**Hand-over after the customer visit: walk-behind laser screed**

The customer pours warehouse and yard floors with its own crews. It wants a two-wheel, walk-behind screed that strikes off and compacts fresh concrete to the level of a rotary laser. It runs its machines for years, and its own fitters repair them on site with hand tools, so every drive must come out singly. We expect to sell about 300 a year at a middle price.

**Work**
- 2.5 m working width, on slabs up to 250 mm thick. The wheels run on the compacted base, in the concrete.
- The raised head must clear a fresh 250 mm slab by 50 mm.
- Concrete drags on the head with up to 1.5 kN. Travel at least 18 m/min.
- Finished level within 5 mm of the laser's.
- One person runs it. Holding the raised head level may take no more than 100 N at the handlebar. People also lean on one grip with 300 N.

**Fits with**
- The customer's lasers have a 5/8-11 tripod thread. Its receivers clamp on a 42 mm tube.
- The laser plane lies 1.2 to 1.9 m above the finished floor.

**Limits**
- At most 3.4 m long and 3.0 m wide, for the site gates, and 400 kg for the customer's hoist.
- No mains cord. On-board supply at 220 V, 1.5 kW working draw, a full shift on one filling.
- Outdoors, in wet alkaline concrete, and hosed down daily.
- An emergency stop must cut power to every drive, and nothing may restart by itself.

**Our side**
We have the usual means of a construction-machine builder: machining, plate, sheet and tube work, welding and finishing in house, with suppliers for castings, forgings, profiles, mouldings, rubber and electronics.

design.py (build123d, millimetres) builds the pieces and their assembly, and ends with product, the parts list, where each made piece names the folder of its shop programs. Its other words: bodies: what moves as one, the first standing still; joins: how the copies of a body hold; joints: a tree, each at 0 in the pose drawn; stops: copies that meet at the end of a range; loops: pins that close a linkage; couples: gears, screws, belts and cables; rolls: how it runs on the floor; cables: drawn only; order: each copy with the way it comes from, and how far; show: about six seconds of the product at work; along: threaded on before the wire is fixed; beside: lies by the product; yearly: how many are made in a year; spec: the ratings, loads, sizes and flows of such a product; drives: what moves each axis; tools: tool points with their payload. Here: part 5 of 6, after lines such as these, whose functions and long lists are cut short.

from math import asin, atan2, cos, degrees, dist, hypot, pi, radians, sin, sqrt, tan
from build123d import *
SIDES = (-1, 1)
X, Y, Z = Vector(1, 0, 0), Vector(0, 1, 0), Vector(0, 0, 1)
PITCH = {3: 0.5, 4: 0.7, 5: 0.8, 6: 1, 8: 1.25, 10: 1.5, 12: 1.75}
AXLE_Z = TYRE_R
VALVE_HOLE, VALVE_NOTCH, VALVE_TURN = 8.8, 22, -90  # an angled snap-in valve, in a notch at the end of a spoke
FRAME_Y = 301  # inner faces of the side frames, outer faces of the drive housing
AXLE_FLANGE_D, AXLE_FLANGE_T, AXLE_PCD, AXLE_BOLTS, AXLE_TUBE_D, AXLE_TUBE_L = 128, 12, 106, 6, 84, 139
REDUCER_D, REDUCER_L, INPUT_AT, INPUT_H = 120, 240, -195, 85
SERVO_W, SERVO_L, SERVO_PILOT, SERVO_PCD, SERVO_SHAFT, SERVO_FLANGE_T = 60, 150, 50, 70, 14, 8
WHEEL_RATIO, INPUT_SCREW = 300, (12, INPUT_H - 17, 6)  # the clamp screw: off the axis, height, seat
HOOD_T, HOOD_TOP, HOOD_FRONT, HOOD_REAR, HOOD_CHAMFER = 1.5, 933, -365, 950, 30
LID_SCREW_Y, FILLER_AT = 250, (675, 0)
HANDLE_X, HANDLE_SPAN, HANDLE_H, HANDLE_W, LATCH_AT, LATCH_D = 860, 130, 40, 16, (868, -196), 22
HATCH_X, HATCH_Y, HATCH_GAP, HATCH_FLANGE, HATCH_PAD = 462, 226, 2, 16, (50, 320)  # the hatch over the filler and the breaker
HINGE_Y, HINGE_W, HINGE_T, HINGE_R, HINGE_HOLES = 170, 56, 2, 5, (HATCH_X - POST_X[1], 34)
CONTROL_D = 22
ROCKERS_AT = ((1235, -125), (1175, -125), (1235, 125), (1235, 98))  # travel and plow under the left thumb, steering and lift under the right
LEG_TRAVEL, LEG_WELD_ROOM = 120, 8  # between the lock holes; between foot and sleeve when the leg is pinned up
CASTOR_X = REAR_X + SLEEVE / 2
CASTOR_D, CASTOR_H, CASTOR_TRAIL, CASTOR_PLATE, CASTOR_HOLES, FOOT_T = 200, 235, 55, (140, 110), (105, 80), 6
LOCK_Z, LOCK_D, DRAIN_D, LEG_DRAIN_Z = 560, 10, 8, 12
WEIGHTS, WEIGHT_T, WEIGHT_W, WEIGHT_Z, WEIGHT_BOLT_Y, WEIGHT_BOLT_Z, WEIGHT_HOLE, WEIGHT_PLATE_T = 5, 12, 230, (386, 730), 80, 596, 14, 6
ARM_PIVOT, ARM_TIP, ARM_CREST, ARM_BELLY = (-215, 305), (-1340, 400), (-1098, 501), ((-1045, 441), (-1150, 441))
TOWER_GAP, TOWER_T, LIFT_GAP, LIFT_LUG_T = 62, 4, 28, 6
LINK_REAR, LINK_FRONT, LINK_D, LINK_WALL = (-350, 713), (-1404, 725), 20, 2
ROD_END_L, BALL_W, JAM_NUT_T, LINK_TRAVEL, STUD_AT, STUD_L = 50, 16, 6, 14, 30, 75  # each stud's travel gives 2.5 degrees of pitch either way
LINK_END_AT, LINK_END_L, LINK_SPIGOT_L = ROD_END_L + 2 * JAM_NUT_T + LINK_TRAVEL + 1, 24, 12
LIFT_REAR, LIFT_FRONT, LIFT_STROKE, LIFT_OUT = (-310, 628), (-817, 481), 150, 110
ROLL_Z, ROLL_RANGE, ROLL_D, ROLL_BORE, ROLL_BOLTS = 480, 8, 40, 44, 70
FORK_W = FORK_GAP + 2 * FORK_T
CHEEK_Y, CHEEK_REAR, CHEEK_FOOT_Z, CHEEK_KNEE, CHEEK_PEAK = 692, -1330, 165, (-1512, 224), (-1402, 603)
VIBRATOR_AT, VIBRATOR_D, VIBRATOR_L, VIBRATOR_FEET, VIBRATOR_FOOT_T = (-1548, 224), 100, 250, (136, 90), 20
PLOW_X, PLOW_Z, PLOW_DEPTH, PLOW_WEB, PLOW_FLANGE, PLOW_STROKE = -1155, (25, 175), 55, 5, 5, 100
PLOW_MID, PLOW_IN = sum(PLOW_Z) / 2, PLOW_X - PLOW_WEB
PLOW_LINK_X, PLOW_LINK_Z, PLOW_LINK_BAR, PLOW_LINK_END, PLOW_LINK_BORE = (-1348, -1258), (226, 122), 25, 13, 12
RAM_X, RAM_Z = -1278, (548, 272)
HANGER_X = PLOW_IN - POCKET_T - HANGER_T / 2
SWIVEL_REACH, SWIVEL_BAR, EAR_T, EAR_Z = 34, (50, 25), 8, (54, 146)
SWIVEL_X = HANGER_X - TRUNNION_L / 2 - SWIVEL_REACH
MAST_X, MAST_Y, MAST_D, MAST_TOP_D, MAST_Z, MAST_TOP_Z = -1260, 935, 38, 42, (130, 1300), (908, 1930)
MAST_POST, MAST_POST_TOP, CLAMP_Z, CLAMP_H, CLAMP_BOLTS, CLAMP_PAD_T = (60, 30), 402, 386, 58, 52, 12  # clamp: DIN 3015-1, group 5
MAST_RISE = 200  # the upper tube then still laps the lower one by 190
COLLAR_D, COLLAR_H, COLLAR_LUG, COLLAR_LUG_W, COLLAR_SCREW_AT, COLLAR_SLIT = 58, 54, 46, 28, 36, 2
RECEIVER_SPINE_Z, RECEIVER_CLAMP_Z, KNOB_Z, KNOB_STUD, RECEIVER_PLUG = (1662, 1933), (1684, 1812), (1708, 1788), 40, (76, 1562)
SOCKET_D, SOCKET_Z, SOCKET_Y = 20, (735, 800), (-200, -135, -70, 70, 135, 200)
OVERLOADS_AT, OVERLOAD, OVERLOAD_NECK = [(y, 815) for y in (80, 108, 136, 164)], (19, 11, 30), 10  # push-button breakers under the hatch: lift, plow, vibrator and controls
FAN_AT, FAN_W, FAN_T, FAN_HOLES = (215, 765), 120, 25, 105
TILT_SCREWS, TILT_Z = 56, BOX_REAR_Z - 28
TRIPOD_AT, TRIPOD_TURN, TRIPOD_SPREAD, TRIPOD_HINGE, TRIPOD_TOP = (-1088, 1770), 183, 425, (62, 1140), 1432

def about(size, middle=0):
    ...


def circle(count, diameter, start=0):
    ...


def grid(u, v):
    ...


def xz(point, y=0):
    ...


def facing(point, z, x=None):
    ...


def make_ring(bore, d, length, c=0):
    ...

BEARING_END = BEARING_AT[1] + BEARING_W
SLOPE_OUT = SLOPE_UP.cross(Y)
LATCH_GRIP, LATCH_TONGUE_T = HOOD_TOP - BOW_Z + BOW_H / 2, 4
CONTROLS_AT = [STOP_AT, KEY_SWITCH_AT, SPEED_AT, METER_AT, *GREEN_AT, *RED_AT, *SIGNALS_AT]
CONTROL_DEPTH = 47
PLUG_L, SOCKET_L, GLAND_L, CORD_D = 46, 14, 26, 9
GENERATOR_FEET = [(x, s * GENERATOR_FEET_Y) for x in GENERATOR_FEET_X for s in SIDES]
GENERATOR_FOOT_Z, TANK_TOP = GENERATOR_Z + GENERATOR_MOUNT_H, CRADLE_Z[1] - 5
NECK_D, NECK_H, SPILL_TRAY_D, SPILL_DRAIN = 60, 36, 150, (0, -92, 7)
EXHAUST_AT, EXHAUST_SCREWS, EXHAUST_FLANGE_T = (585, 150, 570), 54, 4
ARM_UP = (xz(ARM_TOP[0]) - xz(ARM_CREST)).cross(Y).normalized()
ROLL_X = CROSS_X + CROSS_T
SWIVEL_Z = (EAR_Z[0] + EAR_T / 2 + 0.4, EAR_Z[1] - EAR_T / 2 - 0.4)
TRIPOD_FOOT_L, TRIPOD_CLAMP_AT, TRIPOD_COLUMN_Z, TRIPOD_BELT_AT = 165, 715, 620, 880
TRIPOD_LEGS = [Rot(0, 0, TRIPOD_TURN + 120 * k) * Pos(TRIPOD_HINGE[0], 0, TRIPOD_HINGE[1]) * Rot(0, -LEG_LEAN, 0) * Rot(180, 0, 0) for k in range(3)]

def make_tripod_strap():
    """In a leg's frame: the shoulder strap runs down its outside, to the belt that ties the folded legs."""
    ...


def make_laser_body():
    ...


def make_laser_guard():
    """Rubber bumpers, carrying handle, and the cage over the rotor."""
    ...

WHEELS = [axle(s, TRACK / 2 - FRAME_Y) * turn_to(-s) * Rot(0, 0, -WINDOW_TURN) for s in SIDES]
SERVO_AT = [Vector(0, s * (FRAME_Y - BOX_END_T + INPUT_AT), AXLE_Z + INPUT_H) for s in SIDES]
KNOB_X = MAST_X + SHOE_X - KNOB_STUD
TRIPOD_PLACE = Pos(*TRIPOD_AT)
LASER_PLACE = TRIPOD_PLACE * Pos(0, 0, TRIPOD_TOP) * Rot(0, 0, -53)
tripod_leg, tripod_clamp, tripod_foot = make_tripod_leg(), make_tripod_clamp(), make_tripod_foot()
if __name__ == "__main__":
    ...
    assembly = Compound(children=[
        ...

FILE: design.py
        TRIPOD_PLACE * facing((0, 0, TRIPOD_COLUMN_Z), -Z) * make_ring(8, 44, 6, 1),  # Tripod column cap-1
        TRIPOD_PLACE * TRIPOD_LEGS[2] * make_tripod_strap(),  # Tripod strap-1
        *[TRIPOD_PLACE * place * tripod_leg for place in TRIPOD_LEGS],  # Tripod leg
        *[TRIPOD_PLACE * place * tripod_clamp for place in TRIPOD_LEGS],  # Tripod clamp
        *[TRIPOD_PLACE * place * tripod_foot for place in TRIPOD_LEGS],  # Tripod foot
        LASER_PLACE * make_laser_body(),  # Rotary laser-1
        LASER_PLACE * make_laser_guard(),  # Laser guard-1
    ])


# ---------------------------------------------------------------- product

STEEL, STRONG, SHEET, SHAFT_STEEL = "mild steel S235", "structural steel S355", "steel DC01", "steel C45"
PROFILE, LIGHT_SHEET, LIGHT_BAR = "aluminium 6063-T6", "aluminium 5052-H32", "aluminium 6061-T6"
BLACK, WHITE, GREY, ZINC = "#16171a paint", "#f2f2f5 paint", "#5c5e61 paint", "zinc steel"
ORANGE, RED = "#e8502a paint", "#c8202a paint"
LIFT_RANGE = [-LIFT_OUT, LIFT_STROKE - LIFT_OUT]
LINK_WAY, LIFT_WAY = (xz(LINK_FRONT) - xz(LINK_REAR)).normalized(), (xz(LIFT_FRONT) - xz(LIFT_REAR)).normalized()
MAST_DROP = CLAMP_Z + 15 + COLLAR_H / 2 - MAST_TOP_Z[0]
LIFT_HIGH, KNOB_BACK, KNOB_OUT, WHEEL_TORQUE = -90, 360, 17 * 360, 300
HANDLE_TIP = (HANDLE_X - HANDLE_W / 2 - HATCH_X, HANDLE_H - HINGE_R)
HATCH_OPEN = 180 - degrees(atan2(*HANDLE_TIP[::-1]) - asin(HINGE_R / hypot(*HANDLE_TIP)))  # folded over, with its handle on the lid


def made(material, finish, *names):
    return {name: {"folder": name.lower().replace(" ", "_").replace("-", "_"), "material": material, "finish": finish} for name in names}


def stock(size, *names, finish=ZINC):
    return {name: {"bought": size, "finish": finish} for name in names}


def unit(name, material, finish, grams, **more):
    return {"bought": name, "material": material, "finish": finish, "grams": grams, **more}


def thread(d, starts, way, length, male=False, pitch=None, **more):
    return [{"male": male, "d": d, "pitch": pitch or PITCH[d], **more, "from": list(p), "to": list(Vector(p) + way * length)} for p in starts]


def shoulder(d, length, m, tail, grams):
    return unit(f"shoulder bolt {d} x {length:.0f} with M{m} thread, class 12.9, zinc flake coated to ISO 10683", "alloy steel", "zinc flake steel", grams, threads=thread(m, [(0, 0, -length)], -Z, tail, True))


def control(name, finish, grams=45):
    return unit(name, "PA6-GF30", finish, grams, threads=thread(CONTROL_D, [(0, 0, 0)], -Z, CONTROL_DEPTH, True, 1.5))


def c(name, *numbers):
    return [f"{name}-{k}" for k in numbers or (1,)]


def every(name, count):
    return c(name, *range(1, count + 1))


def share(name, count, k):
    """The k-th run of that many copies: 1 is the left side's, 2 the right side's."""
    return c(name, *range((k - 1) * count + 1, k * count + 1))


def firsts(*names, k=1):
    return [f"{name}-{k}" for name in names]


def joined(kind, a, others):
    return [[a, b, kind] for b in others]


def put(copies, way, travel=300):
    return {"put": copies, "from": list(way), "travel": travel}


def route(copies, *moves):
    return {"put": copies, "path": [list(move) for move in moves]}


def start(copies):
    return {"put": copies}


def group(name, *steps):
    return {"group": name, "steps": list(steps)}


def hinge(name, on, moves, at, axis=Y, kind="hinge", **more):
    return {"name": name, "type": kind, "on": on, "moves": moves, "at": list(at), "axis": list(axis), **more}


HANDS, LINK_HANDS = ((1, -1, "left"), (2, 1, "right")), (("Rear", "right"), ("Front", "left"))
REDUCER = "right-angle planetary reducer 120, 300:1, hollow shaft 30, 330 N m, 660 N m for short times"
SERVO = "AC servo motor 220 V 400 W, 3000 rpm, 1.27 N m, with 1.3 N m brake and 17-bit encoder"
GENERATOR = "petrol generator 220 V 3 kW, 196 cc, 17 L tank"
LIFT_ACTUATOR = "electric linear actuator 24 V, 6000 N, 12 mm/s, stroke 150, self-locking, with end switches and potentiometer"
PLOW_ACTUATOR = "electric linear actuator 24 V, 1500 N, 25 mm/s, stroke 100, self-locking, with end switches and potentiometer"
VIBRATOR = "vibration motor 220 V 180 W, 3000 rpm, 2 kN, IP65"
CASTOR = "heavy swivel castor with 200 mm nylon wheel, 300 kg"
MOUNT = "cylindrical anti-vibration mount 40 x 40, tapped M8 at both ends, 40 Shore A"
RECEIVER = "laser receiver 24 V, 360 degrees, deadband 2.5 mm, with mast clamp"
TRIPOD, LASER = "elevating tripod, 5/8-11", "self-levelling rotary laser 635 nm with its own battery"
BEARING, ROD_END = "ball bearing 6207-2RS, 35 x 72 x 17", "rod end with tapped shank, M12 {}-hand, bore 12, 19 kN"
CONNECTOR, CLAMP, LAMP, GRIP = "keyed circular connector M20, female panel socket and male plug, 250 V, 3 poles of 25 A to 24 poles of 3 A, IP67", "tube clamp DIN 3015, 38 mm", "LED work lamp 24 V 24 W", "handlebar grip 22 mm"
TORQUE_HINGE, LATCH = "constant-torque friction hinge 60 x 56, 2.5 N m, stainless", "quarter-turn latch with wing knob and detent, for a 22 mm hole"
FILTER, EARTH_LEAKAGE = "louvred filter for a 120 mm fan, with mat and seal, IP54", "earth-leakage circuit breaker 230 V 16 A 30 mA in a flush housing with a clear flap, IP65"
FOOT, BUSH = "cylindrical anti-vibration mount 40 x 30, stud M8 x 10 and tapped M8, 40 Shore A", "mild steel strip with sintered bronze and PTFE lining"
MOUNT_THREAD = thread(8, [(0, 0, 0)], Z, 9.5)

PIECES = {
    **made(STEEL, BLACK, "Housing tray", "Housing rib", "Low rail", "Top rail", "Shelf rail", "Frame post", "Cross member", "Generator bearer", "Cabinet bearer", "Console brace",
           "Hood bow", "Hinge bow", "Rear bow", "Castor post", "Castor sleeve", "Weight plate", "Trim weight", "Console side", "Console back", "Handlebar", "Arm rib", "Pivot tube", "Tip boss", "Lift lug", "Cable post", "Post tab",
           "Tower spacer", "Ear spacer", "Knuckle tube", "Cheek strip", "Cheek foot", "Flap strip", "Carrier ear", "Mast base", "Mast rib", "Mast post", "Mast gusset", "Mast socket", "Clamp pad"),
    **made(STRONG, BLACK, "Housing end", "Tower plate", "Cross tube", "Arm web", "Arm top skin", "Arm bottom skin", "Top link tube", "Roll shaft", "Left A plate", "Right A plate", "Cheek", "Carrier plate"),
    **made("structural steel S700MC", BLACK, "Arm lug", "Cross plate"),
    **made("structural steel S690QL", BLACK, "Knuckle web"),
    **made(STRONG, GREY, "Wheel hub", "Wheel disc"),
    **made(STEEL, GREY, "Hub cap"),
    **made(STEEL, ZINC, "Castor leg", "Castor foot", "Plow swivel", "Fixed hanger", "Slotted hanger"),
    **made(SHAFT_STEEL, ZINC, "Stub shaft", "Arm pin", "Trunnion sleeve", "Roll thrust cap"),
    **made("phosphor bronze", "bronze", "Trunnion bush"),
    **made("stainless steel 304", "stainless steel", "Tail pipe", "Tail pipe flange"),
    **made(LIGHT_SHEET, WHITE, "Hood lid", "Hatch", "Left panel", "Right panel"),
    **made(SHEET, BLACK, "Console tray", "Console ledge", "Console panel", "Cabinet shell", "Bulkhead", "Cabinet back", "Cabinet lid"),
    **made("galvanised steel DX51D", ZINC, "Mounting plate"),
    **made(PROFILE, BLACK, "Vibrating plate", "Plow"),
    **made(LIGHT_SHEET, BLACK, "Plate end", "Mount bridge", "Vibrator pad", "Left plow wing", "Right plow wing"),
    **made(LIGHT_SHEET, "aluminium", "Hanger spacer"),
    **made(PROFILE, "aluminium", "Lower mast", "Upper mast"),
    **made(LIGHT_BAR, "aluminium", "Mast collar", "Plow link"),
    **made(LIGHT_BAR, BLACK, "Roll housing", "Axle housing"),
    **made("stainless spring steel 301", "stainless steel", "End flap"),
    **made("FR4", "green", "Relay board"),

    # Every screw that goes into a tapped hole or a plain nut is set with medium thread lock; those of lids and cabinet devices have a reusable nylon patch, and those of the tail pipe take exhaust paste
    **stock("ISO4762 M3x6", "Board screw"), **stock("ISO4762 M4x16", "Input clamp screw"), **stock("ISO4762 M5x16", "Servo screw", "Cleat screw"), **stock("ISO4762 M6x25", "Collar screw", "Cabinet bolt"),
    **stock("ISO4762 M8x12", "Lamp screw", "Generator bolt with thread lock", "Mount top screw with thread lock"), **stock("ISO4762 M8x16", "Leg stop screw"), **stock("ISO4762 M8x20", "Console bolt"),
    **stock("ISO4762 M6x12", "Tail pipe screw", finish="stainless steel"), **stock("ISO4762 M8x35", "Axle screw"), **stock("ISO4762 M10x20", "Hub screw with thread lock"), **stock("ISO4762 M10x25", "Roll screw with thread lock"),
    **stock("ISO7380 M4x8", "Device screw", "Rail screw", "Cabinet lid screw"), **stock("ISO7380 M4x10", "Fan screw", "Console screw", "Breaker screw"), **stock("ISO7380 M5x16", "Hinge screw"),
    **stock("ISO7380 M5x12", "Sensor screw", "Panel screw", "Lid screw", "Handle screw", "Earth screw", "Hatch screw", "Latch screw"), **stock("ISO7380 M6x20", "Wing screw"),
    **stock("ISO10642 M6x16", "Thrust cap screw with thread lock"), **stock("ISO10642 M6x20", "Wing bottom screw"), **stock("ISO10642 M12x35", "Trunnion screw with thread lock"),
    **stock("ISO7089 M8", "Bridge bolt washer", "Bridge nut washer", "Vibrator washer"), **stock("ISO7089 M12", "Weight washer"),
    **stock("ISO7380 M8x20", "Mast base screw"), **stock("ISO7089 M10", "Roll washer", "Hanger washer"), **stock("ISO4035 M12", "Rear jam nut"),
    **stock("ISO4017 M6x20", "Flap bolt"), **stock("ISO4017 M6x70", "Tube clamp bolt"), **stock("ISO4017 M8x12", "Mount bottom screw with thread lock"), **stock("ISO4017 M8x25", "Bridge bolt"),
    **stock("ISO4017 M8x40", "Vibrator bolt"), **stock("ISO4017 M10x25", "Castor bolt", "Hanger bolt with thread lock"),
    **stock("ISO4017 M12x65", "Link front bolt"), **stock("ISO4017 M12x90", "Link rear bolt", "Weight bolt"), **stock(f"ROD M12x{STUD_L}", "Rear link stud"),
    **stock("ISO7040 M5", "Earth nut", "Hatch nut"), **stock("ISO7040 M6", "Cabinet nut", "Flap nut", "Wing screw nut"), **stock("ISO7040 M10", "Castor nut", "Lift pin nut", "Swivel nut"), **stock("ISO7040 M12", "Link nut", "Weight nut"),
    **stock("ISO7040 M8", "Console nut", "Bridge nut", "Vibrator nut", "Plow pin nut", "Mast base nut", "Leg stop nut"),
    **stock("CLINCH M4", "Cabinet lid nut", "Rail nut", "Device nut", "Console panel nut", "Filter nut", "Breaker nut"), **stock("CLINCH M5", "Cleat nut"), **stock("STANDOFF M3x10", "Board standoff"),
    **{name: unit("rivet nut M5, flat head, for a wall of 0.5 to 3", ZINC, ZINC, 2, set=True, threads=thread(5, [(0, 0, -4.3)], -Z, 5.5)) for name in ("Rivet nut", "Bow rivet nut")},
    "Plow pin": shoulder(10, FORK_W, 8, 13, 35), "Lift front pin": shoulder(12, LIFT_GAP + 2 * LIFT_LUG_T, 10, 16, 60), "Lift rear pin": shoulder(12, TOWER_GAP + 2 * TOWER_T, 10, 16, 87),
    "Swivel pin": shoulder(12, EAR_Z[1] - EAR_Z[0] + EAR_T, 10, 16, 113), "Roll stop dowel": unit("dowel pin ISO 8734, 16 m6 x 40, hardened", "bearing steel 100Cr6", "steel", 63),
    "Key": unit("parallel key DIN 6885 A 8 x 7 x 70", "steel C45", "steel", 30),
    "Bearing circlip": unit("bore circlip DIN 472 72 x 2.5, groove 75 x 2.65", "spring steel", "blackened steel", 20, flexible=True),
    "Pin circlip": unit("shaft circlip DIN 471 20 x 1.2, groove 19 x 1.3", "spring steel", "blackened steel", 1.3),
    "Thrust washer": unit("thrust washer 32 x 54 x 1.5, steel-backed, PTFE-lined", BUSH, "tin-plated steel", 16),
    **{name: unit("slotted shim pack 24 x 24, slot 9, leaves of 0.25, as many as fill the gap (six as drawn)", "aluminium", "aluminium", 2) for name in ("Bridge shim", "Wing shim")},
    "Grease nipple": unit("grease nipple DIN 71412 A M6", ZINC, ZINC, 3, threads=thread(6, [(0, 0, 0)], -Z, 5.5, True)),
    "Arm bush": unit("flanged plain bush 20 x 23 x 21.5, flange 30, steel-backed, PTFE-lined", BUSH, "tin-plated steel", 19),
    "Roll bush": unit("flanged plain bush 40 x 44 x 26, flange 53, steel-backed, PTFE-lined", BUSH, "tin-plated steel", 64),
    "Link bush": unit("flanged plain bush 10 x 12 x 9, flange 18, steel-backed, PTFE-lined", BUSH, "tin-plated steel", 3.4),
    "Wheel bearing inner ring": unit(BEARING, "bearing steel 100Cr6", "steel", 100), "Wheel bearing outer ring": unit(BEARING, "bearing steel 100Cr6", "steel", 190),
    "Shaft seal": unit("rotary shaft seal 35 x 52 x 7, type AS, nbr", "rubber NBR", "black rubber", 18),
    **{f"{end} rod end": unit(ROD_END.format(hand), ZINC, ZINC, 81, threads=thread(12, [(0, 0, -ROD_END_L)], Z, 22, hand=hand)) for end, hand in LINK_HANDS},
    **{f"{end} rod end ball": unit(ROD_END.format(hand), "bearing steel", "chrome", 26) for end, hand in LINK_HANDS},
    **{f"{end} link end": unit(f"weld-in tube end M12, {hand}-hand, with hexagon, for 20 x 2 tube", STEEL, BLACK, 46, threads=thread(12, [(0, 0, 0)], Z, LINK_END_L + LINK_SPIGOT_L, hand=hand)) for end, hand in LINK_HANDS},
    "Front link stud": unit(f"threaded stud M12 x {STUD_L}, left-hand, class 8.8", ZINC, ZINC, 60, threads=thread(12, [(0, 0, 0)], -Z, STUD_L, True, hand="left")),
    "Front jam nut": unit("thin nut M12, left-hand", ZINC, ZINC, 8, threads=thread(12, [(0, 0, 0)], Z, JAM_NUT_T, hand="left")),
    "Tube tie": unit("tie strap 4.8 x 250, black, UV-proof", "PA6", "black plastic", 1.5, flexible=True), "Post tie": unit("tie strap 4.8 x 200, black, UV-proof", "PA6", "black plastic", 1.3, flexible=True),
    "Tube plug": unit("ribbed tube plug 45", "LDPE", "black plastic", 10),
    "Mast cap": unit("ribbed tube plug 42", "LDPE", "#c9cbce plastic", 8),
    "Mount lower plate": unit(MOUNT, ZINC, ZINC, 25, threads=MOUNT_THREAD), "Mount upper plate": unit(MOUNT, ZINC, ZINC, 25, threads=MOUNT_THREAD), "Mount rubber": unit(MOUNT, "rubber NR", "black rubber", 50),

    "Rim": unit("tubeless steel rim MT 1.60 x 21, with valve hole and no spoke holes", STEEL, GREY, 2200), "Tyre": unit("tubeless pneumatic knobby tyre 80/100-21 51M, 2.1 bar", "rubber NR", "black rubber", 4300),
    "Tyre valve": unit("snap-in tyre valve for an 8.8 mm hole, angled 90 degrees, with cap", "rubber EPDM", "black rubber", 10),
    "Reducer case": unit(REDUCER, "aluminium", "aluminium", 7000, threads=thread(8, [(*p, 0) for p in circle(AXLE_BOLTS, AXLE_PCD)], -Z, 20) + thread(5, [(x, INPUT_H, INPUT_AT + z) for x, z in circle(4, SERVO_PCD, 45)], -Y, 12)),
    "Reducer output": unit(REDUCER, "alloy steel", "steel", 1100),
    "Reducer input": unit(REDUCER, "alloy steel", "steel", 360, threads=thread(4, [(INPUT_SCREW[0], INPUT_SCREW[1], INPUT_AT - 0.75)], -Z, 11)),
    "Servo stator": unit(SERVO, "aluminium", "black paint", 1450), "Servo rotor": unit(SERVO, "steel", "steel", 400),
    "Tilt sensor": unit("two-axis tilt sensor 24 V", "aluminium", "light grey paint", 180, threads=thread(5, [(0, y, 0) for y in about(TILT_SCREWS)], Z, 12)),
    "Castor plate": unit(CASTOR, ZINC, ZINC, 723), "Castor fork": unit(CASTOR, ZINC, ZINC, 1078), "Castor wheel": unit(CASTOR, "PA6", "#d8d8d2 plastic", 1054),
    "Castor lock pin": unit("ball lock pin 10 x 50, T handle, stainless, 43 kN double shear", "stainless steel", "stainless steel", 70),

    "Generator cradle": unit(GENERATOR, "steel", BLACK, 6200, threads=thread(8, [(*p, GENERATOR_FOOT_Z) for p in GENERATOR_FEET], Z, 10)),
    "Generator engine": unit(GENERATOR, "cast aluminium", "dark grey paint", 14000), "Recoil starter": unit(GENERATOR, "steel", RED, 1200), "Alternator": unit(GENERATOR, "cast aluminium", "aluminium", 17500),
    "Silencer": unit(GENERATOR, "steel", "black paint", 2000, threads=thread(6, [Vector(EXHAUST_AT) + X * x for x in about(EXHAUST_SCREWS)], -Y, 12)), "Heat shield": unit(GENERATOR, ZINC, ZINC, 560),
    "Fuel tank": unit(GENERATOR, "steel", RED, 3200, threads=thread(NECK_D, [(*FILLER_AT, TANK_TOP + NECK_H)], Z, 14, True, 4)),
    "Fuel cap": unit("vented fuel cap for a 60 mm neck", "PA6", "black plastic", 90, threads=thread(NECK_D, [(0, 0, 0)], Z, 14, pitch=4)),
    "Spill tray": unit("filler spill tray 150 for a 60 mm neck, with drain nipple, nbr", "rubber NBR", "black rubber", 110), "Generator panel": unit(GENERATOR, "steel", "black paint", 900),

    "Generator mount plate": unit(FOOT, ZINC, ZINC, 25, threads=MOUNT_THREAD), "Generator mount rubber": unit(FOOT, "rubber NR", "black rubber", 36),
    "Generator mount stud": unit(FOOT, ZINC, ZINC, 27, threads=thread(8, [(0, 0, 0)], -Z, 10, True)),
    "Mains plug": unit("angled mains plug with earth and cord grip, 250 V 16 A, IP44", "PA6", "black plastic", 55),

    "Earth lug": unit("uninsulated ring lug M5, crimped, 2.5 mm2", "copper, tinned", "tin", 0.8), "Earth lock washer": unit("toothed lock washer DIN 6797 A 5.3", "spring steel", ZINC, 0.2),
    "Plate spacer": unit("spacer sleeve 6.4 x 12 x 10", ZINC, ZINC, 6),
    "Servo amplifier": unit("servo amplifier 220 V 400 W, 8 A peak, with brake output and torque limit", "PC-ABS V0", "dark grey plastic", 850),
    "Power supply": unit("switching power supply 220 V to 24 V, 25 A, 600 W", "aluminium", "aluminium", 1100),
    "Levelling controller": unit("two-channel laser levelling controller 24 V with two 10 A motor outputs", "PC-ABS V0", "grey plastic", 600),
    "Wiring duct": unit("wiring duct 25 x 40", "PVC", "grey plastic", 130),
    "Long DIN rail": unit("DIN rail 35 x 7.5, 230 long", ZINC, ZINC, 77), "Short DIN rail": unit("DIN rail 35 x 7.5, 110 long", ZINC, ZINC, 37),
    "Earth-leakage breaker": unit(EARTH_LEAKAGE, "PA6 V0", "white plastic", 300), "Breaker flap": unit(EARTH_LEAKAGE, "PC", "clear", 18),
    "Safety relay": unit("safety relay 24 V, two channels, monitored manual reset, 3 NO 1 NC, with rail clip", "PA6 V0", "yellow plastic", 190),
    "Filter louvre": unit(FILTER, "ABS V0", "light grey plastic", 100), "Filter mat": unit(FILTER, "polyester felt", "white felt", 6),
    **{name: unit("self-adhesive closed-cell EPDM foam tape, 3 thick, cut to length", "foam", "black rubber", 15) for name in ("Cabinet gasket", "Console gasket")},
    "Contactor": unit("contactor, 4 poles of 32 A for 230 V AC or 24 V DC, mirror contact, 24 V coil with suppressor, with rail clip", "PA6 V0", "light grey plastic", 480),
    "Terminal strip": unit("terminal strip, 400 V 32 A: 4 bridged pairs and 4 earth terminals, with rail clip", "PA6 V0", "grey plastic", 170),
    "PLC": unit("PLC 24 V, 16 inputs, 4 analogue inputs, 12 transistor outputs, 2 pulse outputs, with rail clip", "PC-ABS V0", "#d9d2bd plastic", 380),
    "Cabinet fan": unit("axial fan 120 x 120 x 25, 24 V 4 W, 135 m3/h, with M4 inserts", "PBT-GF30", "black plastic", 160, threads=thread(4, [(*p, 0) for p in grid(FAN_HOLES, FAN_HOLES)], Z, 10)),
    "Socket": unit(CONNECTOR, "zinc", "chrome", 18, threads=thread(SOCKET_D, [(0, 0, 0)], -Z, SOCKET_L, True, 1)), "Plug": unit(CONNECTOR, "zinc", "chrome", 28),
    "Socket nut": unit("panel nut M20 x 1", "brass", "chrome", 4, threads=thread(SOCKET_D, [(0, 0, 0)], Z, 3, pitch=1)),
    "Cord gland": unit("cable gland M20 x 1.5 with strain relief, for 6 to 12 mm, IP68", "PA6 V0", "black plastic", 12, threads=thread(SOCKET_D, [(0, 0, 0)], -Z, SOCKET_L, True, 1.5)),
    "Gland nut": unit("panel nut M20 x 1.5", "brass", "chrome", 4, threads=thread(SOCKET_D, [(0, 0, 0)], Z, 3, pitch=1.5)),
    **{f"{name} breaker": unit(f"push-to-reset thermal circuit breaker {amps} A, 250 V AC or 48 V DC, neck M10 x 1", "PA6 V0", "black plastic", 12, threads=thread(OVERLOAD_NECK, [(0, 0, 0)], Z, 9, True, 1))
       for name, amps in (("Actuator", 10), ("Vibrator", 2), ("Control", 4))},
    "Breaker cap nut": unit("sealing nut M10 x 1 with a clear cap, IP65", "brass", "chrome", 4, threads=thread(OVERLOAD_NECK, [(0, 0, 0)], Z, 9, pitch=1)),

    "Edge trim": unit("edge trim 9 x 5, clip-on, cut to length", "rubber EPDM", "black rubber", 70),
    "Lamp grommet": unit("rubber grommet 8 x 5", "rubber", "black rubber", 0.5, flexible=True),
    "Cable cleat": unit("cable clamp for three 7 mm cables", "PA6", "black plastic", 5),
    "Lid handle": unit("bow handle 130, M5", "aluminium", "grey paint", 90, threads=thread(5, [(0, y, 0) for y in about(HANDLE_SPAN)], Z, 12)),
    **{f"Hinge {leaf} leaf": unit(TORQUE_HINGE, "stainless steel", "stainless steel", 40) for leaf in ("fixed", "moving")},
    "Latch housing": unit(LATCH, "zinc", "chrome", 70, threads=thread(LATCH_D, [(0, 0, 0)], -Z, 30, True, 1.5)), "Latch knob": unit(LATCH, "zinc", "chrome", 70, threads=thread(5, [(0, 0, 11 - LATCH_GRIP)], -Z, 14.7)),
    "Latch nut": unit("panel nut M22 x 1.5", ZINC, ZINC, 8, threads=thread(LATCH_D, [(0, 0, 0)], Z, 4, pitch=1.5)), "Latch tongue": unit("latch tongue 45 with an 8 mm square", ZINC, ZINC, 30),
    "Hatch pad": unit("self-adhesive rubber strip 50 x 1, cut to length", "rubber EPDM", "black rubber", 10),
    "Lamp body": unit(LAMP, "aluminium", "black paint", 380, threads=thread(8, [(0, 0, 0)], SLOPE_OUT, 14)), "Lamp lens": unit(LAMP, "PC", "#e9edf2 plastic", 30),
    "Grip": unit(GRIP, "rubber EPDM", "black rubber", 45), "Grip end": unit(GRIP, "aluminium", "#2a9fd0 paint", 30), "Grip collar": unit(GRIP, "aluminium", "#2a9fd0 paint", 11),
    "Emergency stop": control("emergency stop button 22 mm, 40 mm head, twist release, 2 NC", "#d81e1e plastic", 70),
    "Key switch": control("key switch 22 mm, 2 positions, 1 NO 1 NC", "chrome"), "Speed knob": control("potentiometer 22 mm, 10 k, with knob", "black plastic"),
    "Hour meter": control("hour and volt meter 24 V", "black plastic"), "Green button": control("push button 22 mm, 1 NO", "#1f9d6a plastic"), "Red button": control("push button 22 mm, 1 NO", "#d81e1e plastic"),
    "Rocker switch": unit("sealed snap-in rocker switch 37 x 21, 24 V 15 A, 3 positions, sprung to the middle, 2 NO, IP66", "PA6", "black plastic", 30),
    "Signal lamp": control("signal lamp 22 mm, 24 V LED", "#b8302a plastic", 20),
    "Control nut": unit("panel nut M22 x 1.5", "PA6-GF30", "black plastic", 2, threads=thread(CONTROL_D, [(0, 0, 0)], Z, 4, pitch=1.5)),

    "Lift actuator housing": unit(LIFT_ACTUATOR, "aluminium", "#202124 paint", 1700), "Lift actuator motor": unit(LIFT_ACTUATOR, "steel", "#202124 paint", 1100), "Lift actuator rod": unit(LIFT_ACTUATOR, "stainless steel", "chrome", 800),
    "Plow actuator housing": unit(PLOW_ACTUATOR, "aluminium", "aluminium", 520), "Plow actuator motor": unit(PLOW_ACTUATOR, "steel", ZINC, 420), "Plow actuator rod": unit(PLOW_ACTUATOR, "stainless steel", "chrome", 280),
    "Vibrator housing": unit(VIBRATOR, "cast aluminium", "#dc3a1e paint", 3200), "Vibrator cover": unit(VIBRATOR, "stainless steel", "chrome", 220), "Vibrator rotor": unit(VIBRATOR, "steel", "steel", 2800),
    "Tube clamp half": unit(CLAMP, "PP", "#2f9c8c plastic", 35), "Tube clamp cover": unit(CLAMP, ZINC, ZINC, 48),
    "Receiver frame": unit(RECEIVER, "cast aluminium", "#1d1e22 paint", 1350, threads=thread(8, [(-40, 0, z) for z in KNOB_Z], X, 12.5)), "Receiver clamp shoe": unit(RECEIVER, "aluminium", "aluminium", 50),
    "Receiver window": unit(RECEIVER, "PC", "#c21f3a plastic", 550), "Receiver plug": unit(RECEIVER, "zinc", "chrome", 60),
    "Receiver knob": unit("star knob 40, M8x40 stud, DIN 6336", "PA6-GF30", "black plastic", 35, threads=thread(8, [(0, 0, 0)], -Z, KNOB_STUD, True)),
    "Tripod head": unit(TRIPOD, "aluminium", ORANGE, 800), "Tripod column": unit(TRIPOD, "aluminium", "aluminium", 600), "Tripod leg": unit(TRIPOD, "aluminium", "aluminium", 750),
    "Tripod table": unit(TRIPOD, "aluminium", ORANGE, 400, threads=thread(15.88, [(0, 0, TRIPOD_TOP)], Z, 10, True, 2.309)),
    "Tripod clamp": unit(TRIPOD, "aluminium", ORANGE, 90), "Tripod foot": unit(TRIPOD, "aluminium", ORANGE, 180),
    "Tripod knob": unit(TRIPOD, "PA6", "black plastic", 14), "Tripod column cap": unit(TRIPOD, "PA6", "black plastic", 10), "Tripod strap": unit(TRIPOD, "PP", "black plastic", 40),
    "Rotary laser": unit(LASER, "ABS", "#dcb54a plastic", 2000, threads=thread(15.88, [(0, 0, 0)], Z, 13, pitch=2.309)), "Laser guard": unit(LASER, "ABS", "#3c3f44 plastic", 300),
}

TRIPOD_COPIES = firsts("Tripod head", "Tripod column", "Tripod table", "Tripod knob", "Tripod column cap", "Tripod strap") + every("Tripod leg", 3) + every("Tripod clamp", 3) + every("Tripod foot", 3)
LASER_COPIES = firsts("Rotary laser", "Laser guard")
GENERATOR_COPIES = firsts("Generator cradle", "Generator engine", "Recoil starter", "Alternator", "Silencer", "Heat shield", "Fuel tank", "Generator panel")
CONTROL_COPIES = firsts("Emergency stop", "Key switch", "Speed knob", "Hour meter") + every("Green button", 2) + every("Red button", 3) + every("Signal lamp", 3)
PLOW_PAIRS = ("Mast base", "Mast post", "Mast gusset", "Mast socket", "Clamp pad", "Tube clamp cover", "Lower mast", "Hanger spacer", "Grease nipple")

BODIES = {
    "chassis": c("Housing tray"),
    "castor leg": firsts("Castor leg", "Castor foot", "Castor plate", "Leg stop screw", "Leg stop nut") + every("Castor bolt", 4) + every("Castor nut", 4),
    "castor fork": c("Castor fork"), "castor wheel": c("Castor wheel"), "lock pin": c("Castor lock pin"),
    "hatch": firsts("Hatch", "Lid handle", "Latch housing", "Latch nut") + every("Handle screw", 2) + every("Hinge moving leaf", 2) + every("Hatch screw", 4) + every("Hatch nut", 4),
    "latch": firsts("Latch knob", "Latch tongue", "Latch screw"),
    "arm": every("Arm web", 4) + firsts("Arm top skin", "Arm bottom skin", "Pivot tube", "Cable post", "Post tab", "Post tie", "Cable cleat", "Lift front pin")
    + every("Cleat screw", 2) + every("Cleat nut", 2) + every("Arm rib", 2) + every("Tip boss", 2) + every("Lift lug", 2) + every("Arm bush", 2)
    + firsts("Arm pin", "Lift pin nut", k=2) + c("Pin circlip", 3, 4),
    "lift barrel": firsts("Lift actuator housing", "Lift actuator motor"), "lift rod": c("Lift actuator rod"),
    "top link": firsts("Top link tube", "Rear link end", "Front link end", "Rear link stud", "Front link stud", "Rear rod end", "Front rod end") + every("Rear jam nut", 2) + every("Front jam nut", 2),
    "knuckle": firsts("Knuckle tube", "Knuckle web", "Roll shaft", "Roll thrust cap") + every("Thrust cap screw with thread lock", 3) + c("Arm bush", 3, 4),
    "head": firsts("Left A plate", "Right A plate", "Cross plate", "Roll housing", "Vibrating plate", "Vibrator pad", "Vibrator housing", "Link front bolt", "Front rod end ball") + c("Link nut", 2)
    + [copy for name in ("Cross tube", "Roll bush", "Roll stop dowel", "Cheek strip", "Cheek foot", "Plate end", "Mount bridge", "End flap", "Flap strip", "Vibrator cover", "Ear spacer") for copy in every(name, 2)]
    + [copy for name in ("Cheek", "Tube plug", "Tube tie", "Roll washer", "Roll screw with thread lock", "Vibrator bolt", "Vibrator nut") for copy in every(name, 4)]
    + [copy for name in ("Mount lower plate", "Mount rubber", "Mount upper plate", "Mount top screw with thread lock", "Mount bottom screw with thread lock", "Flap bolt", "Flap nut", "Bridge shim") for copy in every(name, 6)]
    + [copy for name in ("Bridge bolt", "Bridge bolt washer", "Bridge nut washer", "Bridge nut") for copy in every(name, 12)]
    + every("Vibrator washer", 8) + [copy for name in ("Plow pin", "Plow pin nut") for copy in c(name, 1, 2, 5, 7, 8, 11)],
    "vibrator rotor": c("Vibrator rotor"),
    "plow": firsts("Plow", "Fixed hanger", "Slotted hanger", "Left plow wing", "Right plow wing") + [copy for name in PLOW_PAIRS for copy in every(name, 2)]
    + [copy for name in ("Hanger bolt with thread lock", "Hanger washer", "Wing screw", "Wing bottom screw", "Wing shim", "Tube clamp half", "Tube clamp bolt", "Mast rib") for copy in every(name, 4)]
    + [copy for name in ("Wing screw nut", "Mast base screw", "Mast base nut") for copy in every(name, 8)],
}
JOINTS = [
    hinge("castor lock", "chassis", "lock pin", (CASTOR_X, 0, LOCK_Z), -Y, "slide", range=[0, 70], loose=True),  # its balls keep it in until its button is pressed
    hinge("castor lift", "chassis", "castor leg", (CASTOR_X, 0, LOCK_Z), Z, "slide", range=[0, LEG_TRAVEL + LEG_WELD_ROOM], after={"castor lock": 70}, holds_by=firsts("Castor lock pin", "Castor leg")),
    hinge("castor swivel", "castor leg", "castor fork", (CASTOR_X, 0, CASTOR_H - 20), Z),
    hinge("castor wheel", "castor fork", "castor wheel", (CASTOR_X + CASTOR_TRAIL, 0, CASTOR_D / 2)),
    hinge("hatch", "chassis", "hatch", (HATCH_X, 0, HOOD_TOP + HINGE_R), -Y, range=[0, HATCH_OPEN], after={"latch": 90}, holds_by=firsts("Hinge fixed leaf", "Hinge moving leaf")),
    hinge("latch", "hatch", "latch", (*LATCH_AT, HOOD_TOP), Z, range=[0, 90]),
    hinge("arm pivot", "chassis", "arm", xz(ARM_PIVOT)),
    hinge("lift trunnion", "chassis", "lift barrel", xz(LIFT_REAR)),
    hinge("lift", "lift barrel", "lift rod", xz(LIFT_REAR), LIFT_WAY, "slide", range=LIFT_RANGE),
    hinge("top link", "chassis", "top link", xz(LINK_REAR), LINK_WAY, "ball"),
    hinge("head pitch", "arm", "knuckle", xz(ARM_TIP)),
    hinge("head roll", "knuckle", "head", (ROLL_X, 0, ROLL_Z), X, range=[-ROLL_RANGE, ROLL_RANGE], after={"lift": LIFT_HIGH}, holds_by="load"),
    hinge("vibrator", "head", "vibrator rotor", xz(VIBRATOR_AT)),
]
# The plow turns on the left trunnion; the right one also slides in its hanger's slot
PLOW_HANGS = {
    "left": [hinge("left swivel", "left carrier", "left swivel", (SWIVEL_X, -CHEEK_Y, PLOW_MID), Z), hinge("plow tilt", "left swivel", "plow", (HANGER_X, -CHEEK_Y, PLOW_MID), X)],
    "right": [hinge("right trunnion", "plow", "right swivel", (HANGER_X, CHEEK_Y, PLOW_MID), Y, "turn-slide", about=list(X))],
}
LOOPS = [
    {"between": ["lift rod", "arm"], "at": list(xz(LIFT_FRONT)), "axis": list(Y)},
    {"between": ["top link", "head"], "type": "ball", "at": list(xz(LINK_FRONT)), "axis": list(Y)},
    *[{"between": ["right swivel", "right carrier"], "at": [SWIVEL_X, CHEEK_Y, z], "axis": list(Z)} for z in SWIVEL_Z],  # its pin, at each of the two ears
]
DRIVES = [
    {"joint": "lift", "by": firsts("Lift actuator housing", "Lift actuator rod"), "rated": 6000, "peak": 7000, "speed": 12, "brake": True},
    {"joint": "vibrator", "by": firsts("Vibrator housing", "Vibrator rotor"), "rated": 0.57, "peak": 1.4, "speed": 18000},
]
STOPS = [
    *[{"joint": "head roll", "at": s * ROLL_RANGE, "between": [f"Roll stop dowel-{k}", "Knuckle web-1"]} for k, s, _ in HANDS],
    {"joint": "castor lift", "at": 0, "between": firsts("Leg stop screw", "Castor sleeve")}, {"joint": "castor lift", "at": LEG_TRAVEL + LEG_WELD_ROOM, "between": firsts("Castor foot", "Castor sleeve")},
    {"joint": "hatch", "at": 0, "between": firsts("Hatch", "Hatch pad")}, {"joint": "hatch", "at": HATCH_OPEN, "between": firsts("Lid handle", "Hood lid")},
]
COUPLES = []

NUT_TUBES = [tube for tube in every("Frame post", 6) + c("Rear bow") for _ in range(2)]

# All welds are MIG fillets; those on the aluminium plate and the tail pipe are TIG
JOINS = [
    *joined("weld", "Housing tray-1", every("Housing end", 2) + every("Housing rib", 2) + every("Arm lug", 2) + every("Tower plate", 2)), *joined("weld", "Cross member-1", every("Tower plate", 2)),
    *joined("weld", "Cross member-3", every("Tower plate", 2) + every("Housing end", 2) + every("Housing rib", 2) + c("Housing tray")),
    *joined("weld", "Castor post-1", ["Cross member-2", "Console brace-1", "Castor sleeve-1"]), ["Castor sleeve-1", "Cross member-2", "weld"], ["Castor leg-1", "Castor foot-1", "weld"],
    *joined("weld", "Cabinet shell-1", firsts("Bulkhead", "Cabinet back")),
    *joined("clamp", "Long DIN rail-1", firsts("Safety relay", "Contactor", "Terminal strip") + c("Contactor", 2)), ["Short DIN rail-1", "PLC-1", "clamp"],
    *[["Pivot tube-1", web, "weld"] for web in every("Arm web", 4)], *[[skin, web, "weld"] for skin in firsts("Arm top skin", "Arm bottom skin") for web in every("Arm web", 4)],
    *joined("weld", "Arm top skin-1", every("Lift lug", 2) + every("Arm rib", 2)), *[[rib, web, "weld"] for rib in every("Arm rib", 2) for web in c("Arm web", 2, 4)],
    *joined("weld", "Cable post-1", ["Arm web-4", "Post tab-1"]), ["Cable post-1", "Post tie-1", "tie"], *joined("tie", "Cross tube-2", every("Tube tie", 4)),
    *joined("press", "Pivot tube-1", c("Arm bush", 1, 2)), *joined("press", "Knuckle tube-1", c("Arm bush", 3, 4)),
    *joined("weld", "Top link tube-1", firsts("Rear link end", "Front link end")), *joined("weld", "Knuckle web-1", firsts("Knuckle tube", "Roll shaft")), *joined("press", "Roll housing-1", every("Roll bush", 2) + every("Roll stop dowel", 2)),
    *joined("weld", "Cross plate-1", firsts("Left A plate", "Right A plate")),
    ["Generator panel-1", "Mains plug-1", "press"],  # the outlet's sprung contacts hold it
    *joined("press", "Cabinet shell-1", every("Cabinet lid nut", 6)), *joined("press", "Console tray-1", every("Console panel nut", 6)), *joined("press", "Arm top skin-1", every("Cleat nut", 2)),
    *joined("press", "Mounting plate-1", every("Rail nut", 4) + every("Device nut", 10) + every("Board standoff", 4)),
    *[[tube, f"Rivet nut-{n}", "stake"] for n, tube in enumerate(NUT_TUBES, 1)],
    *joined("stake", "Hood bow-1", every("Bow rivet nut", 2)), *joined("stake", "Hinge bow-1", c("Bow rivet nut", *range(3, 9))),
    ["Castor sleeve-1", "Weight plate-1", "weld"], ["Tail pipe-1", "Tail pipe flange-1", "weld"], ["Fuel tank-1", "Spill tray-1", "press"],
    ["Cabinet lid-1", "Cabinet gasket-1", "glue"], ["Console panel-1", "Console gasket-1", "glue"], ["Rear bow-1", "Hatch pad-1", "glue"],
    *joined("press", "Cabinet shell-1", every("Filter nut", 4)), *joined("press", "Cabinet back-1", every("Breaker nut", 4)),
    *[[tube, plate, "weld"] for tube in every("Cross tube", 2) for plate in firsts("Left A plate", "Right A plate") + every("Cheek", 4)],
    *joined("weld", "Vibrating plate-1", every("Plate end", 2)), ["Hood lid-1", "Lamp grommet-1", "snap"], *joined("snap", "Console panel-1", every("Rocker switch", len(ROCKERS_AT))),
]

for k, s, hand in HANDS:
    def own(*names):
        return firsts(*names, k=k)

    y = s * CHEEK_Y
    posts, pins = share("Frame post", 3, k), [6 * (k - 1) + n for n in (3, 4, 6)]
    BODIES |= {
        f"{hand} wheel": own("Stub shaft", "Reducer output", "Wheel hub", "Wheel disc", "Rim", "Tyre", "Tyre valve", "Hub cap", "Hub screw with thread lock") + share("Wheel bearing inner ring", 2, k) + share("Key", 3, k),
        f"{hand} rotor": own("Servo rotor", "Reducer input", "Input clamp screw"),
        f"{hand} upper link": c("Plow link", 2 * k - 1) + share("Link bush", 4, 2 * k - 1), f"{hand} lower link": c("Plow link", 2 * k) + share("Link bush", 4, 2 * k),
        f"{hand} carrier": share("Carrier plate", 2, k) + share("Carrier ear", 2, k) + own("Swivel pin", "Swivel nut") + c("Plow pin", *pins) + c("Plow pin nut", *pins),
        f"{hand} swivel": own("Plow swivel", "Trunnion sleeve", "Trunnion bush", "Trunnion screw with thread lock") + share("Thrust washer", 2, k),
        f"{hand} mast": own("Upper mast", "Mast cap", "Mast collar") + share("Collar screw", 2, k),
        f"{hand} barrel": own("Plow actuator housing", "Plow actuator motor"), f"{hand} rod": own("Plow actuator rod"),
        f"{hand} receiver": own("Receiver frame", "Receiver window", "Receiver plug", "Receiver clamp shoe"),
        f"{hand} lower knob": c("Receiver knob", 2 * k - 1), f"{hand} upper knob": c("Receiver knob", 2 * k),
    }
    knobs = [f"{hand} lower knob", f"{hand} upper knob"]
    receiver_drop = MAST_TOP_Z[0] + COLLAR_H / 2 - (RECEIVER_CLAMP_Z[0] if s < 0 else RECEIVER_SPINE_Z[0])
    JOINTS += [
        hinge(f"{hand} wheel", "chassis", f"{hand} wheel", (0, s * (FRAME_Y + BEARING_END / 2), AXLE_Z)),
        hinge(f"{hand} rotor", "chassis", f"{hand} rotor", SERVO_AT[k - 1], Z),
        hinge(f"{hand} upper link", "head", f"{hand} upper link", (PLOW_LINK_X[0], y, PLOW_LINK_Z[0])),
        hinge(f"{hand} lower link", "head", f"{hand} lower link", (PLOW_LINK_X[0], y, PLOW_LINK_Z[1])),
        hinge(f"{hand} carrier", f"{hand} upper link", f"{hand} carrier", (PLOW_LINK_X[1], y, PLOW_LINK_Z[0])),
        hinge(f"{hand} barrel", "head", f"{hand} barrel", (RAM_X, y, RAM_Z[0])),
        hinge(f"{hand} plow", f"{hand} barrel", f"{hand} rod", (RAM_X, y, RAM_Z[0]), Z, "slide", range=list(about(PLOW_STROKE))),
        *PLOW_HANGS[hand],
        hinge(f"{hand} mast", "plow", f"{hand} mast", (MAST_X, s * MAST_Y, MAST_TOP_Z[0]), Z, "slide", range=[MAST_DROP, MAST_RISE], comes_out=True, holds_by=own("Mast collar", "Lower mast")),
        hinge(f"{hand} receiver", f"{hand} mast", f"{hand} receiver", (MAST_X, s * MAST_Y, KNOB_Z[0]), Z, "slide", range=[receiver_drop, 100], comes_out=True,
              after=dict.fromkeys(knobs, KNOB_BACK), holds_by=own("Receiver clamp shoe", "Upper mast")),
        *[hinge(name, f"{hand} receiver", name, (KNOB_X, s * MAST_Y, z), -X, "screw", pitch=PITCH[8], range=[0, KNOB_OUT], comes_out=True) for name, z in zip(knobs, KNOB_Z)],
    ]
    STOPS += [{"joint": f"{hand} receiver", "at": receiver_drop, "between": own("Receiver frame", "Mast collar")}, {"joint": f"{hand} mast", "at": MAST_DROP, "between": [f"Mast collar-{k}", f"Tube clamp half-{2 * k}"]}]
    LOOPS += [
        {"between": [f"{hand} lower link", f"{hand} carrier"], "at": [PLOW_LINK_X[1], y, PLOW_LINK_Z[1]], "axis": list(Y)},
        {"between": [f"{hand} rod", f"{hand} carrier"], "at": [RAM_X, y, RAM_Z[1]], "axis": list(Y)},
    ]
    COUPLES += [{"follows": f"{hand} rotor", "drive": f"{hand} wheel", "ratio": s * WHEEL_RATIO, "between": own("Reducer input", "Reducer output"), "unit": True}]
    DRIVES += [
        {"joint": f"{hand} wheel", "by": own("Servo stator", "Servo rotor"), "rated": WHEEL_TORQUE, "peak": 2 * WHEEL_TORQUE, "speed": 60, "brake": True},
        {"joint": f"{hand} plow", "by": own("Plow actuator housing", "Plow actuator rod"), "rated": 1500, "peak": 1800, "speed": 25, "brake": True},
    ]
    JOINS += [
        *joined("weld", f"Housing end-{k}", own("Low rail") + posts[:1]), *joined("weld", f"Low rail-{k}", posts[1:] + every("Generator bearer", 2) + ["Cross member-2"]),
        *joined("weld", f"Top rail-{k}", posts + firsts("Hood bow", "Hinge bow", "Rear bow")), *joined("weld", f"Shelf rail-{k}", posts[:2] + every("Cabinet bearer", 2)),
        *joined("weld", posts[0], c("Cross member", 1, 3)), [posts[2], "Console brace-1", "weld"],
        *joined("press", f"Stub shaft-{k}", share("Wheel bearing inner ring", 2, k) + share("Key", 3, k)), *joined("press", f"Axle housing-{k}", own("Shaft seal")),
        own("Axle housing", "Bearing circlip") + ["snap"], *joined("snap", f"Arm pin-{k}", share("Pin circlip", 2, k)),
        own("Servo rotor", "Reducer input") + ["clamp"], *joined("weld", f"Wheel disc-{k}", own("Wheel hub", "Rim")), own("Rim", "Tyre") + ["press"], own("Rim", "Tyre valve") + ["snap"],
        [f"{hand.title()} panel-1", f"Edge trim-{k}", "clamp"], *joined("weld", f"Console side-{k}", firsts("Console back", "Console tray", "Handlebar")), ["Handlebar-1", f"Grip-{k}", "press"],
        *joined("weld", f"Tip boss-{k}", share("Arm web", 2, k)),
        *joined("weld", f"Tower plate-{k}", c("Tower spacer", k, k + 2)), [f"{hand.title()} A plate-1", f"Ear spacer-{k}", "weld"],
        own("Console side", "Console ledge") + ["weld"], [f"Console ledge-{k}", f"Console panel nut-{6 + k}", "press"],
        *[[name, cheek_copy, "weld"] for name in own("Cheek strip", "Cheek foot") for cheek_copy in share("Cheek", 2, k)],
        *[[tube, plug_copy, "press"] for tube, plug_copy in zip(every("Cross tube", 2), share("Tube plug", 2, k))],
        *[[f"Plow link-{n}", bush, "press"] for n in (2 * k - 1, 2 * k) for bush in share("Link bush", 4, n)],
        *[[plate, ear, "weld"] for plate in share("Carrier plate", 2, k) for ear in share("Carrier ear", 2, k)],
        *joined("weld", f"Mast base-{k}", own("Mast post", "Mast gusset", "Mast socket") + share("Mast rib", 2, k)), *joined("weld", f"Mast post-{k}", own("Mast gusset", "Clamp pad")),
        *joined("clamp", f"Lower mast-{k}", share("Tube clamp half", 2, k)), own("Mast collar", "Upper mast") + ["clamp"], own("Upper mast", "Mast cap") + ["press"],
    ]


def both(name, way=Y, travel=300, count=1):
    """The left copies from -way, then the right ones from +way."""
    return [put(share(name, count, k), way * s, travel) for k, s, _ in HANDS]


def earth_steps(k, way):
    return [put(c("Earth screw", k), -way, 30), *[put(c(name, k), way, 30) for name in ("Earth lock washer", "Earth lug", "Earth nut")]]


def link_end_steps(end, way):
    return [put(c(f"{end} link end"), way, 30), put(c(f"{end} link stud"), way, 50), put(c(f"{end} jam nut", 2), way, 60), put(c(f"{end} jam nut"), way, 40), put(firsts(f"{end} rod end", f"{end} rod end ball"), way, 40)]


def drive_steps(k, s):
    out = Y * s

    def own(*names):
        return firsts(*names, k=k)

    return [
        group(f"shaft {k}", start(own("Stub shaft")), *[put(firsts("Wheel bearing inner ring", "Wheel bearing outer ring", k=2 * k - 1 + n), out * t, 200) for n, t in enumerate(SIDES)]),
        group(f"axle {k}", start(own("Axle housing")), put([f"@shaft {k}"], -out), put(own("Bearing circlip"), -out, 150), put(own("Shaft seal"), out, 150), put(share("Key", 3, k)[:2], Z, 60), put(c("Key", 3 * k), -Z, 60)),
        group(f"gear motor {k}", start(own("Reducer case", "Reducer output", "Reducer input")), put(own("Servo stator", "Servo rotor"), Z, 60), put(share("Servo screw", 4, k), Z, 200), put(own("Input clamp screw"), out, 200)),
        route([f"@gear motor {k}"], X * -25, Z * 700), put([f"@axle {k}"], out), put(share("Axle screw", AXLE_BOLTS, k), out),
        group(f"wheel {k}", start(own("Wheel hub")), put(own("Wheel disc"), out, 100), put(own("Rim"), out, 100),
              put(own("Tyre valve"), Plane(WHEELS[k - 1] * Rot(0, 0, VALVE_TURN)).x_dir, 60), put(own("Tyre"), out, 150)),
        put([f"@wheel {k}"], out, 150), put(own("Hub cap"), out, 30), put(own("Hub screw with thread lock"), out, 40),
    ]


def plow_side_steps(k, s):
    out, first = Y * s, 6 * (k - 1)

    def own(*names):
        return firsts(*names, k=k)

    def pinned(*numbers):
        return [put(c("Plow pin", *[first + n for n in numbers]), out, 80), put(c("Plow pin nut", *[first + n for n in numbers]), -out, 30)]

    return [
        *[group(f"link {n}", start(c("Plow link", n)), put(share("Link bush", 2, 2 * n - 1), -Y, 20), put(share("Link bush", 2, 2 * n), Y, 20)) for n in (2 * k - 1, 2 * k)],
        put([f"@link {2 * k - 1}"], X, 150), put([f"@link {2 * k}"], X, 150), *pinned(1, 2),
        group(f"trunnion {k}", start(own("Trunnion sleeve")), put(c("Thrust washer", 2 * k), -X, 30), put(own("Trunnion bush"), -X, 30), put(c("Fixed hanger" if s < 0 else "Slotted hanger"), -X, 30),
              put(c("Thrust washer", 2 * k - 1), -X, 30), put(own("Grease nipple"), -X, 30)),
        group(f"carrier {k}", start(c("Carrier plate", 2 * k - 1)), put(share("Carrier ear", 2, k), out, 50), put(c("Carrier plate", 2 * k), out, 50),
              put(own("Plow swivel"), X, 60), put(own("Swivel pin"), Z, 250), put(own("Swivel nut"), -Z, 30),
              put([f"@trunnion {k}"], X, 40), put(own("Trunnion screw with thread lock"), X, 60)),
        put([f"@carrier {k}"], X, 150), *pinned(3, 4), put(own("Plow actuator housing", "Plow actuator motor", "Plow actuator rod"), X, 150), *pinned(5, 6),
    ]


def mast_steps(k, s):
    out = Y * s

    def own(*names):
        return firsts(*names, k=k)

    return [
        group(f"tube clamp {k}", start(own("Lower mast")), put(c("Tube clamp half", 2 * k - 1), -out, 60), put(c("Tube clamp half", 2 * k), out, 60), put(own("Tube clamp cover"), out, 30)),
        put([f"@tube clamp {k}"], Z, 400), put(share("Tube clamp bolt", 2, k), out, 100), put(own("Mast collar"), Z, 500), put(own("Upper mast"), Z, 500), put(own("Mast cap"), Z, 30), put(share("Collar screw", 2, k), -out, 60),
        put(own("Receiver frame", "Receiver window", "Receiver plug", "Receiver clamp shoe"), Z, 400), put(share("Receiver knob", 2, k), -X, 60),
    ]


def mounts(k):
    return [copy for name in ("Mount lower plate", "Mount rubber", "Mount upper plate") for copy in share(name, 3, k)]


ORDER = [
    # chassis
    *[group(f"tower {k}", start(c("Tower plate", k)), put(c("Tower spacer", k, k + 2), Y * -s, 30)) for k, s, _ in HANDS],
    start(c("Housing tray")), put(every("Housing rib", 2), Z), *both("Housing end"), put(every("Arm lug", 2), -X), put(["@tower 1"], -X), put(["@tower 2"], -X), *both("Low rail"), put(every("Frame post", 6), Z, 600),
    put(every("Generator bearer", 2) + c("Cross member", 2), Z, 600), put(c("Cross member", 3), X, 100), put(c("Cross member", 1), Z), *both("Shelf rail"), put(every("Cabinet bearer", 2), Z), put(c("Castor post"), Z, 600),
    put(c("Console brace"), Z), put(c("Castor sleeve"), X), put(c("Weight plate"), X), put(every("Top rail", 2), Z), put(firsts("Hood bow", "Hinge bow", "Rear bow"), Z),
    *both("Rivet nut", travel=30, count=6), put(c("Rivet nut", 13, 14) + every("Bow rivet nut", 8), Z, 30), *earth_steps(3, -X),
    # drives, wheels and castor
    put(c("Tilt sensor"), Z, 600), put(every("Sensor screw", 2), X, 40),
    *drive_steps(1, -1), *drive_steps(2, 1),
    group("castor", start(c("Castor foot")), put(c("Castor leg"), Z, 50), put(firsts("Castor plate", "Castor fork", "Castor wheel"), -Z, 50),
          put(every("Castor bolt", 4), Z, 40), *[route(every("Castor nut", 4)[n::2], Z * -20, Y * s * 60) for n, s in enumerate(SIDES)]),
    put(["@castor"], -Z, 450), put(c("Leg stop screw"), Y, 40), route(c("Leg stop nut"), Y * -14, Z * 60), put(c("Castor lock pin"), -Y, 80),
    put(every("Weight bolt", 2), -X, 100), *[put([weight], X, 100) for weight in every("Trim weight", WEIGHTS)], put(every("Weight washer", 2), X, 40), put(every("Weight nut", 2), X, 40),
    # cabinet
    group("cabinet", start(c("Cabinet shell")), put(every("Cabinet lid nut", 6), -Z, 30), put(c("Bulkhead"), -X, 50), put(c("Cabinet back"), X, 50),
          put(every("Filter nut", 4), Y, 30), put(every("Breaker nut", 4), -X, 30), put(c("Earth lug", 5), -X, 30), *earth_steps(2, X),
          put(share("Socket", 12, 1) + share("Plug", 12, 1), -X, 40), put(share("Socket nut", 12, 1), X, 30)),
    put(["@cabinet"], Z, 400), put(c("Socket", 13, 14) + c("Plug", 13, 14) + c("Cord gland"), X, 40), put(c("Socket nut", 13, 14) + c("Gland nut"), -X, 30), put(every("Plate spacer", 4), Z, 400),
    group("controls", start(c("Mounting plate")), put(every("Rail nut", 4) + every("Device nut", 10) + every("Board standoff", 4), -Z, 30), put(firsts("Long DIN rail", "Short DIN rail"), Z, 30), put(every("Rail screw", 4), Z, 30),
          *earth_steps(1, Z),
          *[put([copy], Y) for copy in ("Safety relay-1", "Contactor-1", "Contactor-2", "Terminal strip-1")], put(c("PLC"), -Y),
          put(c("Relay board"), Z, 200), put(every("Board screw", 4), Z, 200)),
    put(["@controls"], Z, 400), put(every("Cabinet bolt", 4), -Z, 60), put(every("Cabinet nut", 4), Z, 400), put(c("Cabinet fan"), Z),
    *[route(firsts("Filter louvre", "Filter mat", k=k), Y * s * 100) for k, s, _ in HANDS], *both("Fan screw", travel=100, count=4),
    route(firsts("Earth-leakage breaker", "Breaker flap"), X * 150, Z * 400), put(every("Breaker screw", 4), X, 40),
    route(every("Actuator breaker", 2) + firsts("Vibrator breaker", "Control breaker"), X * -20, Z * 150), put(every("Breaker cap nut", 4), X, 30),
    put(every("Servo amplifier", 2) + firsts("Power supply", "Levelling controller", "Wiring duct"), Z, 400), put(every("Device screw", 10), Z, 400),
    group("cabinet lid", start(c("Cabinet lid")), put(c("Cabinet gasket"), -Z, 30)), put(["@cabinet lid"], Z), put(every("Cabinet lid screw", 6), Z),
    # console and generator
    *[group(f"console side {k}", start(c("Console ledge", k)), put(c("Console panel nut", 6 + k), -Z, 30), put(c("Console side", k), Y * s, 30)) for k, s, _ in HANDS],
    group("console", start(c("Console tray")), put(every("Console panel nut", 6), -Z, 30), *[put([f"@console side {k}"], Y * s, 50) for k, s, _ in HANDS], put(c("Console back"), -X, 50), put(c("Handlebar"), Y, 600),
          *[put(firsts("Grip collar", "Grip", "Grip end", k=k), Y * s, 150) for k, s, _ in HANDS],
          put(c("Socket", 15, 16, 17) + c("Plug", 15, 16, 17), -Z, 40), put(c("Socket nut", 15, 16, 17), Z, 150), *earth_steps(4, Z)),
    put(["@console"], X), put(every("Console bolt", 4), -X, 60), put(every("Console nut", 4), X, 30),
    group("console panel", start(c("Console panel")), put(c("Console gasket"), -Z, 30), put(CONTROL_COPIES, Z, 80), put(every("Control nut", len(CONTROLS_AT)), -Z, 80),
          put(every("Rocker switch", len(ROCKERS_AT)), Z, 80)),
    put(["@console panel"], Z, 150), put(every("Console screw", 8), Z, 150),
    group("generator", start(GENERATOR_COPIES), put([copy for part in ("plate", "rubber", "stud") for copy in every(f"Generator mount {part}", 4)], -Z, 40), put(c("Spill tray"), Z, 80), put(c("Fuel cap"), Z, 40)),
    put(["@generator"], Z, 700), put(every("Generator bolt with thread lock", 4), -Z, 80),
    group("tail pipe", start(c("Tail pipe flange")), put(c("Tail pipe"), Y, 30)), put(["@tail pipe"], Y), put(every("Tail pipe screw", 2), Y, 250),
    route(c("Mains plug"), X * -35, Z * 150, X * 40, Z * 150),
    # lift linkage
    group("arm", start(c("Arm top skin")), put(every("Cleat nut", 2), -ARM_UP, 30), put(c("Arm web", 2, 4), -Z, 100), put(every("Arm rib", 2), -ARM_UP, 100), put(c("Arm bottom skin"), -Z, 100),
          put(c("Pivot tube"), Y), put(c("Arm web", 1), -Y, 50), put(c("Arm web", 3), Y, 50), *both("Tip boss", travel=80), put(every("Lift lug", 2) + c("Cable post"), Z, 100), put(c("Post tab"), Z, 150),
          put(c("Arm bush", 1), -Y, 40), put(c("Arm bush", 2), Y, 40)),
    put(["@arm"], -X), put(c("Arm pin"), -Y, 260), *both("Pin circlip", travel=30),
    {"put": firsts("Lift actuator housing", "Lift actuator motor", "Lift actuator rod"), "from": [-1, 0, 0.2], "travel": 300}, put(c("Lift rear pin"), -Y, 120), put(c("Lift front pin"), -Y, 120),
    put(every("Lift pin nut", 2), Y, 40),
    # head
    group("knuckle", start(c("Knuckle web")), put(c("Roll shaft"), X, 120), put(c("Knuckle tube"), X, 50), put(c("Arm bush", 3), -Y, 40), put(c("Arm bush", 4), Y, 40)),
    group("roll pivot", start(c("Roll housing")), put(c("Roll bush", 1), X, 40), put(c("Roll bush", 2), -X, 40), put(every("Roll stop dowel", 2), X, 40), put(["@knuckle"], X, 100),
          put(c("Roll thrust cap"), -X, 30), put(every("Thrust cap screw with thread lock", 3), -X, 30)),
    group("plate", start(c("Vibrating plate")), *both("Plate end", travel=30)),
    *[group(f"bridge {k}", start(c("Mount bridge", k)), put(mounts(k), Z, 30), put(share("Mount bottom screw with thread lock", 3, k), -Z, 50)) for k in (1, 2)],
    group("vibrator", start(c("Vibrator pad")), put(firsts("Vibrator housing", "Vibrator rotor") + every("Vibrator cover", 2), Z, 50), put(share("Vibrator washer", 4, 1), Z, 200),
          put(every("Vibrator bolt", 4), Z, 200), put(share("Vibrator washer", 4, 2), -Z, 50), put(every("Vibrator nut", 4), -Z, 50)),
    group("float", start(["@plate"]), put(["@bridge 1"], Z, 80), put(["@bridge 2"], Z, 80), put(["@vibrator"], Z, 80), put(every("Bridge shim", 6), Z, 50),
          *both("Bridge bolt washer", X, 50, 6), *both("Bridge bolt", X, 50, 6),
          *[route(share(name, 6, k)[n::2], X * -s * 20, Y * t * 40, Z * 150) for name in ("Bridge nut washer", "Bridge nut") for k, s, _ in HANDS for n, t in enumerate(SIDES)],
          put(every("End flap", 2), -X, 60), put(every("Flap strip", 2), -X, 30), put(every("Flap bolt", 6), -X, 40), put(every("Flap nut", 6), X, 30)),
    *[group(f"mast bracket {k}", start(c("Mast base", k)), put(share("Mast rib", 2, k), -Z, 100), put(c("Mast post", k), Z, 50), put(c("Mast gusset", k), Z), put(c("Mast socket", k), Z),
            put(c("Clamp pad", k), Y * s, 50)) for k, s, _ in HANDS],
    group("plow", start(c("Plow")), put(firsts("Left plow wing", "Right plow wing"), -X, 150), put(every("Wing shim", 4), -X, 50),
          put(every("Wing bottom screw", 4), -Z, 40), put(every("Wing screw", 4), Z, 40),
          *both("Wing screw nut", -Z, 30, 4), put(["@mast bracket 1"], -X, 80), put(["@mast bracket 2"], -X, 80), put(every("Mast base screw", 8), X, 40), put(every("Mast base nut", 8), -X, 30)),
    *[group(f"{hand} A plate", start(c(f"{hand.title()} A plate")), put(c("Ear spacer", k), Y * -s, 30)) for k, s, hand in HANDS],
